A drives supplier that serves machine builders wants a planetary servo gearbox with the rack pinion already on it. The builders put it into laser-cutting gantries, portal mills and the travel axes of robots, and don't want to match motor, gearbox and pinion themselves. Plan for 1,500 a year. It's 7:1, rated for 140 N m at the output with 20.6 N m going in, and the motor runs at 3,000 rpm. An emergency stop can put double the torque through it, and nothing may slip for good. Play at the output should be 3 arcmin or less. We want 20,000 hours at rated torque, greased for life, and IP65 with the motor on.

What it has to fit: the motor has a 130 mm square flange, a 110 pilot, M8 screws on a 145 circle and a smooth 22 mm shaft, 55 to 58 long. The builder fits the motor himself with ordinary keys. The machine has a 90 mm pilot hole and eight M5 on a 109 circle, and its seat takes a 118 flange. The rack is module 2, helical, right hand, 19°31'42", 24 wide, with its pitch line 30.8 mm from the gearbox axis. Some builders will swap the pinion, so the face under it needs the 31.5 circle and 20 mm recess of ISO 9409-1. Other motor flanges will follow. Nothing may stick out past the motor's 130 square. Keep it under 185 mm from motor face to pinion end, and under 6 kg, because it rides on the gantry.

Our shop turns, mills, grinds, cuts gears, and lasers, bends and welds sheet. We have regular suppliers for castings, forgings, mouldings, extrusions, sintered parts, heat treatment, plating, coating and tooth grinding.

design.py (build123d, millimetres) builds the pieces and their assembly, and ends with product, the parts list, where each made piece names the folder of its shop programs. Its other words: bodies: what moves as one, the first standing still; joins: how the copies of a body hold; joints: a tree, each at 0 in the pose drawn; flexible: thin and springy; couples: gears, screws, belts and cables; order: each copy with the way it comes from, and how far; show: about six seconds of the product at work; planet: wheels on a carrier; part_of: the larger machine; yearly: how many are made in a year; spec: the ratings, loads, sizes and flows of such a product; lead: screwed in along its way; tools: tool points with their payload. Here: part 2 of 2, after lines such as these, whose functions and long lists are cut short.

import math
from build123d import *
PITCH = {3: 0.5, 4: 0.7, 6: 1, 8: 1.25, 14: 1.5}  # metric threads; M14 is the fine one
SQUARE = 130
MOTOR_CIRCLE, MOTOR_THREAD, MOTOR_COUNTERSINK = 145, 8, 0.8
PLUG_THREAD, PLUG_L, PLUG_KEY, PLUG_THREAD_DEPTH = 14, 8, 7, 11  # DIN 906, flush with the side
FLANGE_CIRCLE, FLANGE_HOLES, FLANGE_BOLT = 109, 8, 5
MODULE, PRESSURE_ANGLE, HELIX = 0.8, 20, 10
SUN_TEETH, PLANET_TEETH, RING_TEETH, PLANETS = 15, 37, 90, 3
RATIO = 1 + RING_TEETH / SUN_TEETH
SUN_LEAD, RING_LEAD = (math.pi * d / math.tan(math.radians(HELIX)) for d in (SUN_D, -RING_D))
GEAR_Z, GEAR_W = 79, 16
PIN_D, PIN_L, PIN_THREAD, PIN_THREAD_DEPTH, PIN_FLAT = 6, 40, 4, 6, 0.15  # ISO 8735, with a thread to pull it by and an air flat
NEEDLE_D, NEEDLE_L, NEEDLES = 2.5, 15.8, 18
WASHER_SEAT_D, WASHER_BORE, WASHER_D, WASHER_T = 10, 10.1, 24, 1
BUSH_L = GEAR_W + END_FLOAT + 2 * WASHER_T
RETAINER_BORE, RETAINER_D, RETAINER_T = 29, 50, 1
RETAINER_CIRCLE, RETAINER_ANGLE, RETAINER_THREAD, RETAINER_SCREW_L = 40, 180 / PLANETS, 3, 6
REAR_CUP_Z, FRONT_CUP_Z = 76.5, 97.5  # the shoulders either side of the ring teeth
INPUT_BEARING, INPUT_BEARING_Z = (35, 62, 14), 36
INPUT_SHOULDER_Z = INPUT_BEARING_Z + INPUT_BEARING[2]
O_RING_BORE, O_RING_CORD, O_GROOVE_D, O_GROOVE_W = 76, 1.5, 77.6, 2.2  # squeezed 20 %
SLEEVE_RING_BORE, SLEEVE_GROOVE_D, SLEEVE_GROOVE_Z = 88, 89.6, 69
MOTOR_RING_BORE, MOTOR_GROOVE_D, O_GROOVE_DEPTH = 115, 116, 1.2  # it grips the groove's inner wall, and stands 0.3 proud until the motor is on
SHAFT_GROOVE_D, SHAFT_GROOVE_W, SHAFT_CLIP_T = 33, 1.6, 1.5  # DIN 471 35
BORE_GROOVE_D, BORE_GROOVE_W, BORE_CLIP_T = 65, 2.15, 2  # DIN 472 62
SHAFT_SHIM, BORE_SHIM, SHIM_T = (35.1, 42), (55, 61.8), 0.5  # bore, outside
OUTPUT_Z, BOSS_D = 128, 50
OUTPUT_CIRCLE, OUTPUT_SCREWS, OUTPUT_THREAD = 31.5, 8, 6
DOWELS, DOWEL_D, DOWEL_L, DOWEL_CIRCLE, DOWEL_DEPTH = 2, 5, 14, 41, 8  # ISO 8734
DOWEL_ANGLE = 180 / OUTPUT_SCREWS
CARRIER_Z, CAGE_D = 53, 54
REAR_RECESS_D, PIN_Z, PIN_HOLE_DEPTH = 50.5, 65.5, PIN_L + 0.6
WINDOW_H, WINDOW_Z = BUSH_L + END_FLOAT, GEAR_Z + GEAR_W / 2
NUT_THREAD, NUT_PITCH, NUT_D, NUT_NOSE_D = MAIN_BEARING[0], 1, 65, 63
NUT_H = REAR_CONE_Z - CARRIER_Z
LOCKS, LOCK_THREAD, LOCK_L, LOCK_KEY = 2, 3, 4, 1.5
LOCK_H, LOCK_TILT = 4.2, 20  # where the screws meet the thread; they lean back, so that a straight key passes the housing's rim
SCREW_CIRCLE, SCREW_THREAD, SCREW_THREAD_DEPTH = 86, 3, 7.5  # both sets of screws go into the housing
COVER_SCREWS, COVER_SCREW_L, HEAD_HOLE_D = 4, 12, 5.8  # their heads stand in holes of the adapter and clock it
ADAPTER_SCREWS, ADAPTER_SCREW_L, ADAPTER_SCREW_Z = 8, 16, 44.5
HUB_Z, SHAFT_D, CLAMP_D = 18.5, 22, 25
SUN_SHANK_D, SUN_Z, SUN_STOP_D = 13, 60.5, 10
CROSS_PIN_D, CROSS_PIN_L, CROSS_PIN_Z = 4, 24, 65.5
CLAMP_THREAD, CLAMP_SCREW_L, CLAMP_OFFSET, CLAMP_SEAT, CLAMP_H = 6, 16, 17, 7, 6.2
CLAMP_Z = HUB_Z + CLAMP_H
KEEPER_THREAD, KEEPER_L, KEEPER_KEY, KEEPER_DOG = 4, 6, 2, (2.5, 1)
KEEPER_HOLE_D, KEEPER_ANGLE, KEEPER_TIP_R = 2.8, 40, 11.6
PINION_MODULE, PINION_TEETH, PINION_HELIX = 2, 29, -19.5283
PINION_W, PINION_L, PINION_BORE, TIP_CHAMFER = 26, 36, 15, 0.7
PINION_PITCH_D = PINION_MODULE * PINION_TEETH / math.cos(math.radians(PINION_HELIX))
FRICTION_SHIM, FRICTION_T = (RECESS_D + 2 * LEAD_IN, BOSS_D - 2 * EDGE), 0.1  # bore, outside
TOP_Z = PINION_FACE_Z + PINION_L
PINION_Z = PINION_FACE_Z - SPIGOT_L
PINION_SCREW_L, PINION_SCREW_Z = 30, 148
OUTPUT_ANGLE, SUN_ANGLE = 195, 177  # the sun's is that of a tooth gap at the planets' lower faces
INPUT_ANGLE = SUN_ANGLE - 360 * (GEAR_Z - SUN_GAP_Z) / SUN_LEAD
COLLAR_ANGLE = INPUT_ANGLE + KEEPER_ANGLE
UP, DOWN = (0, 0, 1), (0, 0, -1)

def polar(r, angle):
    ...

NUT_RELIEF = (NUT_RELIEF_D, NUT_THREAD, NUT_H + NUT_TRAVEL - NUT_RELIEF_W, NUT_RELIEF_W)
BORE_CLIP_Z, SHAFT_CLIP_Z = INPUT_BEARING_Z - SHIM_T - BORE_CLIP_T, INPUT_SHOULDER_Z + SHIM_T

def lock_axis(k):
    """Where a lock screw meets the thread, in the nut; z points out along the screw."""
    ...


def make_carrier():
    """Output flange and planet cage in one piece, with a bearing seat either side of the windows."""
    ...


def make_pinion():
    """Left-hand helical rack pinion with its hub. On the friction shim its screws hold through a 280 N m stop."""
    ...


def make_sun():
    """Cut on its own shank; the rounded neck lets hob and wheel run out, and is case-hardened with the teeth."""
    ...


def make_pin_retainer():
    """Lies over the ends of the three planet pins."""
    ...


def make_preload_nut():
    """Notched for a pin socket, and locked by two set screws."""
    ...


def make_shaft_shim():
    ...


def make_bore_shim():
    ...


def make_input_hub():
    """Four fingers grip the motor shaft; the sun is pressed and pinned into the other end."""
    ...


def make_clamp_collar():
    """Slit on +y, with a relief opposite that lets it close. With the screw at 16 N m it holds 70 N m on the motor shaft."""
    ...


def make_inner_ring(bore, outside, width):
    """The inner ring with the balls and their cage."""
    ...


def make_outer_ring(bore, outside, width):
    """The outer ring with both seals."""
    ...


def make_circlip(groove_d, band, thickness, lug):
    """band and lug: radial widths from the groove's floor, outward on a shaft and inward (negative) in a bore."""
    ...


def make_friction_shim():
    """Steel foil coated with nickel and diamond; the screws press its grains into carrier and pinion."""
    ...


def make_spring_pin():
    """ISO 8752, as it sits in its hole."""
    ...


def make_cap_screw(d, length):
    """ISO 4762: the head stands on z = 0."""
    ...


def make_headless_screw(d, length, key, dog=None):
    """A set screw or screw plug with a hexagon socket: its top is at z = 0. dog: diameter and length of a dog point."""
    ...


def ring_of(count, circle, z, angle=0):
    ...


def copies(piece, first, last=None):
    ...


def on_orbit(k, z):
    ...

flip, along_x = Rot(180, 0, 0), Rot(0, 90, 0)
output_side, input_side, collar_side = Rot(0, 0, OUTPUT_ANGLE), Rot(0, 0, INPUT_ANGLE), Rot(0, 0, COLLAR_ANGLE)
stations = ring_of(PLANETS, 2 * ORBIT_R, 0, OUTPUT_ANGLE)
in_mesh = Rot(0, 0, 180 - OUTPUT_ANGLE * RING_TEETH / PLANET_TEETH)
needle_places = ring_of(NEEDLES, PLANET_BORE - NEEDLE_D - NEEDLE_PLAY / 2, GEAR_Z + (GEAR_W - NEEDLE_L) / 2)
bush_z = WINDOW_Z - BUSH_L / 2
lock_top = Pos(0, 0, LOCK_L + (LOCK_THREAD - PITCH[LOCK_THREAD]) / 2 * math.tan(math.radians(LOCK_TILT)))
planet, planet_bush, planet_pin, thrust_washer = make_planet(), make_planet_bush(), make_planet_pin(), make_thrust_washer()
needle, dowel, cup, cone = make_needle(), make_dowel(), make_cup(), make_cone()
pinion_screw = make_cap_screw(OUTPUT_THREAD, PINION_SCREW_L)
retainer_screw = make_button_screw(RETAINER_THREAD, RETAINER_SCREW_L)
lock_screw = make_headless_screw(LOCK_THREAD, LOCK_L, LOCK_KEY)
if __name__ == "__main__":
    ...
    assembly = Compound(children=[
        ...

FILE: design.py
        Pos(0, 0, FRONT_CUP_Z) * cone,  # Front bearing inner ring-1
        Pos(0, 0, REAR_CUP_Z) * flip * cup,  # Rear bearing outer ring-1
        Pos(0, 0, REAR_CUP_Z) * flip * cone,  # Rear bearing inner ring-1
        Pos(0, 0, INPUT_BEARING_Z) * make_outer_ring(*INPUT_BEARING),  # Input bearing outer ring-1
        Pos(0, 0, INPUT_BEARING_Z) * make_inner_ring(*INPUT_BEARING),  # Input bearing inner ring-1
        Pos(0, 0, INPUT_BEARING_Z - SHIM_T) * make_bore_shim(),  # Bore shim-1
        Pos(0, 0, BORE_CLIP_Z) * make_circlip(BORE_GROOVE_D, -5.5, BORE_CLIP_T, -7.3),  # Bore circlip-1
        Pos(0, 0, INPUT_SHOULDER_Z) * make_shaft_shim(),  # Shaft shim-1
        Pos(0, 0, SHAFT_CLIP_Z) * make_circlip(SHAFT_GROOVE_D, 3.9, SHAFT_CLIP_T, 5.6),  # Shaft circlip-1
        output_side * Pos(0, 0, CARRIER_Z) * make_carrier(),  # Carrier-1
        output_side * Pos(0, 0, CARRIER_Z) * make_preload_nut(),  # Preload nut-1
        *[output_side * Pos(0, 0, CARRIER_Z) * lock_axis(k) * lock_top * lock_screw for k in range(LOCKS)],  # Lock screw
        *[station * Pos(0, 0, PIN_Z) * planet_pin for station in stations],  # Planet pin
        output_side * Pos(0, 0, PIN_Z - RETAINER_T) * make_pin_retainer(),  # Pin retainer-1
        *[output_side * place * flip * retainer_screw for place in ring_of(PLANETS, RETAINER_CIRCLE, PIN_Z - RETAINER_T, RETAINER_ANGLE)],  # Retainer screw
        *[station * Pos(0, 0, bush_z) * planet_bush for station in stations],  # Planet bush
        *[station * Pos(0, 0, GEAR_Z) * in_mesh * planet for station in stations],  # Planet
        *[station * place * needle for station in stations for place in needle_places],  # Needle
        *[station * Pos(0, 0, z) * thrust_washer for station in stations for z in (bush_z, bush_z + BUSH_L - WASHER_T)],  # Thrust washer
        *[place * dowel for place in ring_of(DOWELS, DOWEL_CIRCLE, OUTPUT_Z - DOWEL_DEPTH, OUTPUT_ANGLE + DOWEL_ANGLE)],  # Dowel
        output_side * Pos(0, 0, OUTPUT_Z) * make_friction_shim(),  # Friction shim-1
        output_side * Pos(0, 0, PINION_Z) * make_pinion(),  # Pinion-1
        *[place * pinion_screw for place in ring_of(OUTPUT_SCREWS, OUTPUT_CIRCLE, PINION_SCREW_Z, OUTPUT_ANGLE)],  # Pinion screw
        input_side * Pos(0, 0, HUB_Z) * make_input_hub(),  # Input hub-1
        input_side * Pos(0, 0, SUN_Z) * make_sun(),  # Sun-1
        input_side * Pos(-CROSS_PIN_L / 2, 0, CROSS_PIN_Z) * along_x * make_spring_pin(),  # Cross pin-1
        collar_side * Pos(0, 0, HUB_Z) * make_clamp_collar(),  # Clamp collar-1
        collar_side * Pos(CLAMP_SEAT, CLAMP_OFFSET, CLAMP_Z) * along_x * make_cap_screw(CLAMP_THREAD, CLAMP_SCREW_L),  # Clamp screw-1
        collar_side * Pos(KEEPER_TIP_R + KEEPER_L, 0, CLAMP_Z) * along_x * make_headless_screw(KEEPER_THREAD, KEEPER_L, KEEPER_KEY, KEEPER_DOG),  # Keeper screw-1
    ])

RATED_TORQUE, INPUT_TORQUE = 140, 20.6  # N m at the output, and at the input with 97 % efficiency
RACK_WAY = [1, math.tan(math.radians(PRESSURE_ANGLE)) / math.cos(math.radians(PINION_HELIX)), -math.tan(math.radians(PINION_HELIX))]
RACK_FORCE = round(2000 * RATED_TORQUE / PINION_PITCH_D * math.hypot(*RACK_WAY))
MESH_POINT = [0, -PINION_PITCH_D / 2, TOP_Z - PINION_W / 2]
MAIN_NAME = "taper roller bearing 32911 P5, 55 x 80 x 17"
INPUT_NAME = "sealed ball bearing 6007-2RZ/C3, 35 x 62 x 14"

# The gear chamber holds 30 g of synthetic grease for life. Motor, brake, encoder and cables belong to the machine.
product = {
    "name": "Planetary servo gearbox, size 90, 7:1, with rack pinion",
    "yearly": 1500,
    "part_of": "rack drive of a gantry or a robot's travel axis",
    "pieces": {
        "Housing": {"folder": "housing", "material": "alloy steel 42CrMo4", "finish": "nickel"},  # pilot, seats and teeth stay bare
        "Motor adapter": {"folder": "motor_adapter", "material": "aluminium 6061-T6", "finish": "#33353c paint", "inside": "aluminium"},  # the motor face is bare too
        "Rear cover": {"folder": "rear_cover", "material": "aluminium 6061-T6", "finish": "aluminium"},
        "Carrier": {"folder": "carrier", "material": "alloy steel 42CrMo4", "finish": "steel",
                    "threads": [{"male": True, "d": NUT_THREAD, "pitch": NUT_PITCH, "from": [0, 0, 0], "to": [0, 0, NUT_RELIEF[2]]}]},
        "Preload nut": {"folder": "preload_nut", "material": "steel C45", "finish": "blackened steel",
                        "threads": [{"male": False, "d": NUT_THREAD, "pitch": NUT_PITCH, "from": [0, 0, 0], "to": [0, 0, NUT_H]}]},
        "Shaft shim": {"folder": "shaft_shim", "material": "spring steel", "finish": "steel"},
        "Bore shim": {"folder": "bore_shim", "material": "spring steel", "finish": "steel"},
        "Pin retainer": {"folder": "pin_retainer", "material": "steel DC01", "finish": "steel"},
        "Planet bush": {"folder": "planet_bush", "material": "bearing steel 100Cr6", "finish": "steel"},
        "Planet": {"folder": "planet", "material": "case-hardening steel 16MnCr5", "finish": "steel"},
        "Sun": {"folder": "sun", "material": "case-hardening steel 16MnCr5", "finish": "steel"},
        "Pinion": {"folder": "pinion", "material": "case-hardening steel 16MnCr5", "finish": "steel"},
        "Input hub": {"folder": "input_hub", "material": "alloy steel 42CrMo4", "finish": "steel"},
        "Clamp collar": {"folder": "clamp_collar", "material": "steel C45", "finish": "blackened steel"},
        "Front bearing outer ring": {"bought": MAIN_NAME, "material": "bearing steel 100Cr6", "finish": "steel", "grams": 90},
        "Front bearing inner ring": {"bought": MAIN_NAME, "material": "bearing steel 100Cr6", "finish": "steel", "grams": 190},
        "Rear bearing outer ring": {"bought": MAIN_NAME, "material": "bearing steel 100Cr6", "finish": "steel", "grams": 90},
        "Rear bearing inner ring": {"bought": MAIN_NAME, "material": "bearing steel 100Cr6", "finish": "steel", "grams": 190},
        "Input bearing outer ring": {"bought": INPUT_NAME, "material": "bearing steel 100Cr6", "finish": "steel", "grams": 75},
        "Input bearing inner ring": {"bought": INPUT_NAME, "material": "bearing steel 100Cr6", "finish": "steel", "grams": 80},
        "Planet pin": {"bought": f"hardened pull dowel ISO 8735 {PIN_D} x {PIN_L}, m6", "material": "bearing steel 100Cr6", "finish": "steel"},
        "Needle": {"bought": f"needle roller DIN 5402 NRB {NEEDLE_D} x {NEEDLE_L}, hardened and ground", "material": "bearing steel 100Cr6", "finish": "steel"},
        "Thrust washer": {"bought": "hardened thrust washer AS 1024, 10 x 24 x 1", "material": "spring steel", "finish": "steel"},
        "Output seal": {"bought": "rotary shaft seal TC 65 x 80 x 7, NBR", "material": "rubber NBR", "finish": "black rubber", "grams": 16},
        "Input seal": {"bought": "rotary shaft seal TC 28 x 40 x 7, FKM", "material": "rubber FKM", "finish": "brown rubber", "grams": 7},
        "O-ring": {"bought": f"ORING {O_RING_BORE}x{O_RING_CORD}", "material": "rubber NBR"},
        "Sleeve O-ring": {"bought": f"ORING {SLEEVE_RING_BORE}x{O_RING_CORD}", "material": "rubber NBR"},
        "Motor O-ring": {"bought": f"ORING {MOTOR_RING_BORE}x{O_RING_CORD}", "material": "rubber NBR"},
        "Bore circlip": {"bought": "circlip DIN 472 62 x 2", "material": "spring steel", "finish": "blackened steel", "flexible": True},
        "Shaft circlip": {"bought": "circlip DIN 471 35 x 1.5", "material": "spring steel", "finish": "blackened steel", "flexible": True},
        "Access plug": {"bought": "screw plug DIN 906 M14 x 1.5", "material": "steel", "finish": "blackened steel",
                        "threads": [{"male": True, "d": PLUG_THREAD, "pitch": PITCH[PLUG_THREAD], "from": [0, 0, 0], "to": [0, 0, -PLUG_L]}]},
        "Dowel": {"bought": f"hardened dowel pin ISO 8734 {DOWEL_D} x {DOWEL_L}", "material": "bearing steel 100Cr6", "finish": "steel"},
        "Friction shim": {"bought": f"diamond-coated friction shim, {FRICTION_T} thick, cut to drawing", "material": "spring steel", "finish": "nickel"},
        "Cross pin": {"bought": f"slotted spring pin ISO 8752 {CROSS_PIN_D} x {CROSS_PIN_L}", "material": "spring steel", "finish": "blackened steel"},
        "Lock screw": {"bought": f"ISO4026 M{LOCK_THREAD}x{LOCK_L}", "finish": "blackened steel"},  # with a brass tip that spares the thread
        "Keeper screw": {"bought": f"dog-point set screw ISO 4028 M{KEEPER_THREAD} x {KEEPER_L}", "material": "steel", "finish": "blackened steel",
                         "threads": [{"male": True, "d": KEEPER_THREAD, "pitch": PITCH[KEEPER_THREAD], "from": [0, 0, 0], "to": [0, 0, KEEPER_DOG[1] - KEEPER_L]}]},
        "Retainer screw": {"bought": f"ISO7380 M{RETAINER_THREAD}x{RETAINER_SCREW_L}", "finish": "blackened steel"},
        # Cap screws are class 12.9. All screws but the clamp screw are set with threadlocker, which is not listed as a join
        "Pinion screw": {"bought": f"ISO4762 M{OUTPUT_THREAD}x{PINION_SCREW_L}", "finish": "blackened steel"},
        "Cover screw": {"bought": f"ISO4762 M{SCREW_THREAD}x{COVER_SCREW_L}", "finish": "blackened steel"},
        "Adapter screw": {"bought": f"ISO4762 M{SCREW_THREAD}x{ADAPTER_SCREW_L}", "finish": "blackened steel"},
        "Clamp screw": {"bought": f"ISO4762 M{CLAMP_THREAD}x{CLAMP_SCREW_L}", "finish": "blackened steel"},
    },
    "bodies": {
        "housing": ["Housing-1", "Motor adapter-1", "Rear cover-1"],
        "input": ["Input hub-1", "Sun-1", "Cross pin-1", "Clamp collar-1", "Clamp screw-1", "Keeper screw-1", "Input bearing inner ring-1",
                  "Shaft shim-1", "Shaft circlip-1"],
        "output": ["Carrier-1", "Pinion-1", "Friction shim-1", "Preload nut-1", "Pin retainer-1", "Front bearing inner ring-1", "Rear bearing inner ring-1",
                   *copies("Pinion screw", 1, OUTPUT_SCREWS), *copies("Dowel", 1, DOWELS), *copies("Lock screw", 1, LOCKS),
                   *copies("Planet pin", 1, PLANETS), *copies("Planet bush", 1, PLANETS), *copies("Retainer screw", 1, PLANETS),
                   *copies("Needle", 1, PLANETS * NEEDLES), *copies("Thrust washer", 1, 2 * PLANETS)],
        **{f"planet {k + 1}": [f"Planet-{k + 1}"] for k in range(PLANETS)},
    },
    "joins": [
        ["Front bearing inner ring-1", "Carrier-1", "press"],
        ["Rear bearing inner ring-1", "Carrier-1", "press"],
        ["Front bearing outer ring-1", "Housing-1", "press"],
        ["Rear bearing outer ring-1", "Housing-1", "press"],
        ["Input bearing inner ring-1", "Input hub-1", "press"],
        ["Input bearing outer ring-1", "Rear cover-1", "press"],
        ["Output seal-1", "Housing-1", "press"],
        ["Input seal-1", "Rear cover-1", "press"],
        ["Motor O-ring-1", "Motor adapter-1", "press"],
        ["Sun-1", "Input hub-1", "press"],
        ["Cross pin-1", "Input hub-1", "press"],
        ["Clamp collar-1", "Input hub-1", "clamp"],
        *[[pin, "Carrier-1", "press"] for pin in copies("Planet pin", 1, PLANETS)],
    ],
    "joints": [
        {"name": "input", "type": "hinge", "on": "housing", "moves": "input", "at": [0, 0, INPUT_BEARING_Z + INPUT_BEARING[2] / 2], "axis": UP},
        {"name": "output", "type": "hinge", "on": "housing", "moves": "output", "at": [0, 0, WINDOW_Z], "axis": UP},
        *[{"name": f"planet {k + 1}", "type": "hinge", "on": "output", "moves": f"planet {k + 1}", "at": on_orbit(k, WINDOW_Z), "axis": UP} for k in range(PLANETS)],
    ],
    "couples": [
        {"follows": "output", "drive": "input", "ratio": 1 / RATIO, "between": ["Planet-1", "Sun-1"], "planet": True},
        *[{"follows": f"planet {k + 1}", "drive": "output", "ratio": -RING_TEETH / PLANET_TEETH,
           "between": [f"Planet-{k + 1}", "Housing-1"], "planet": True} for k in range(PLANETS)],
    ],
    "tools": [{"on": "Pinion-1", "at": [0, 0, TOP_Z - PINION_W / 2]}],
    "order": [
        *[{"group": f"planet set {k + 1}", "steps": [
            {"put": [f"Thrust washer-{2 * k + 1}"]},
            {"put": [f"Planet bush-{k + 1}"], "from": UP, "travel": 10},
            {"put": [f"Planet-{k + 1}"], "from": UP, "travel": 20},  # with grease in its bore
            *[{"put": copies("Needle", k * NEEDLES + 1, (k + 1) * NEEDLES)[half::2], "from": UP, "travel": 25} for half in (0, 1)],
            {"put": [f"Thrust washer-{2 * k + 2}"], "from": UP, "travel": 10},
        ]} for k in range(PLANETS)],
        {"group": "carrier", "steps": [
            {"put": ["Carrier-1"]},
            {"put": ["Front bearing inner ring-1", "Front bearing outer ring-1"], "from": DOWN, "travel": 65},
            *[{"put": [f"@planet set {k + 1}"], "from": [*polar(1, OUTPUT_ANGLE + k * 360 / PLANETS), 0], "travel": 40} for k in range(PLANETS)],
            {"put": copies("Planet pin", 1, PLANETS), "from": DOWN, "travel": 55},  # air flats outward
            {"put": ["Pin retainer-1"], "from": DOWN, "travel": 15},
            {"put": copies("Retainer screw", 1, PLANETS), "from": DOWN, "travel": 20},  # 1 N m
        ]},
        {"group": "input shaft", "steps": [
            {"put": ["Input hub-1"]},
            {"put": ["Sun-1"], "from": UP, "travel": 20},  # in a jig that lines up the cross holes
            {"put": ["Cross pin-1"], "from": [*polar(1, INPUT_ANGLE), 0], "travel": 35},
            {"put": ["Input bearing inner ring-1", "Input bearing outer ring-1"], "from": UP, "travel": 70},
            {"put": ["Shaft shim-1"], "from": UP, "travel": 55},  # the thickest that lets the clip seat
            {"put": ["Shaft circlip-1"], "from": UP, "travel": 55},
        ]},
        {"group": "cover", "steps": [
            {"put": ["Rear cover-1"]},
            {"put": ["Input seal-1"], "from": UP, "travel": 15},
            {"put": ["O-ring-1"], "from": UP, "travel": 10},
            {"put": ["@input shaft"], "from": DOWN, "travel": 75},
            {"put": ["Bore shim-1"], "from": DOWN, "travel": 25},  # the thickest that lets the clip seat
            {"put": ["Bore circlip-1"], "from": DOWN, "travel": 25},
        ]},
        {"group": "clamp", "steps": [
            {"put": ["Clamp collar-1"]},
            {"put": ["Clamp screw-1"], "from": [*polar(1, COLLAR_ANGLE), 0], "travel": 30},
        ]},
        {"put": ["Housing-1"]},
        {"put": ["@carrier"], "from": UP, "travel": 75, "lead": RING_LEAD, "at": [0, 0, GEAR_Z]},  # a sleeve presses on the rim of the cup
        {"put": ["Rear bearing inner ring-1", "Rear bearing outer ring-1"], "from": DOWN, "travel": 30},  # the cup to its shoulder, the cone short of it
        {"put": ["Preload nut-1"], "from": DOWN, "travel": 15},  # until the bearings drag with 0.4 N m
        *[{"put": [f"Lock screw-{k + 1}"], "from": [*polar(1, OUTPUT_ANGLE + k * 360 / LOCKS), -math.tan(math.radians(LOCK_TILT))], "travel": 40}
          for k in range(LOCKS)],
        {"put": ["Output seal-1"], "from": UP, "travel": 20},  # over a guide sleeve, flush with the nose; then the grease goes in
        {"put": ["Sleeve O-ring-1"], "from": DOWN, "travel": 25},
        {"put": ["@cover"], "from": DOWN, "travel": 50, "lead": SUN_LEAD, "at": [0, 0, GEAR_Z]},
        {"put": copies("Cover screw", 1, COVER_SCREWS), "from": DOWN, "travel": 45},  # 1.8 N m
        {"put": ["@clamp"], "from": DOWN, "travel": 20},  # only snug until the motor shaft is in
        {"put": ["Keeper screw-1"], "from": [*polar(1, COLLAR_ANGLE), 0], "travel": 40},  # home, then a quarter turn back
        {"put": ["Motor adapter-1"], "from": DOWN, "travel": 60},
        {"put": copies("Adapter screw", 1, ADAPTER_SCREWS), "from": DOWN, "travel": 65},  # 1.8 N m
        {"put": ["Access plug-1"], "from": [1, 0, 0], "travel": 15},
        {"put": ["Motor O-ring-1"], "from": DOWN, "travel": 10},
        {"put": copies("Dowel", 1, DOWELS), "from": UP, "travel": 15},
        {"put": ["Friction shim-1"], "from": UP, "travel": 15},  # a new one with every pinion
        {"put": ["Pinion-1"], "from": UP, "travel": 15},
        {"put": copies("Pinion screw", 1, OUTPUT_SCREWS), "from": UP, "travel": 50},  # 16 N m, crosswise
    ],
    "show": [
        {"move": {"input": 360 * RATIO}, "seconds": 3.5},
        {"move": {"input": 0}, "seconds": 2.5},
    ],
    "spec": {
        "size": [SQUARE, SQUARE, TOP_Z],
        "grams": 5500,
        "mates": [["Motor adapter-1", f"PCD {MOTOR_CIRCLE}"], ["Housing-1", f"PCD {FLANGE_CIRCLE}"]],
        "work": [{"drive": "input", "by": "motor", "out": "output", "travel": 360 / RATIO, "newtons": 1000 * RATED_TORQUE, "rated": 1000 * INPUT_TORQUE}],
        "loads": [
            {"joint": "output", "newton_metres": RATED_TORQUE},
            {"on": "Pinion-1", "newtons": RACK_FORCE, "way": RACK_WAY, "at": MESH_POINT},
        ],
    },
}
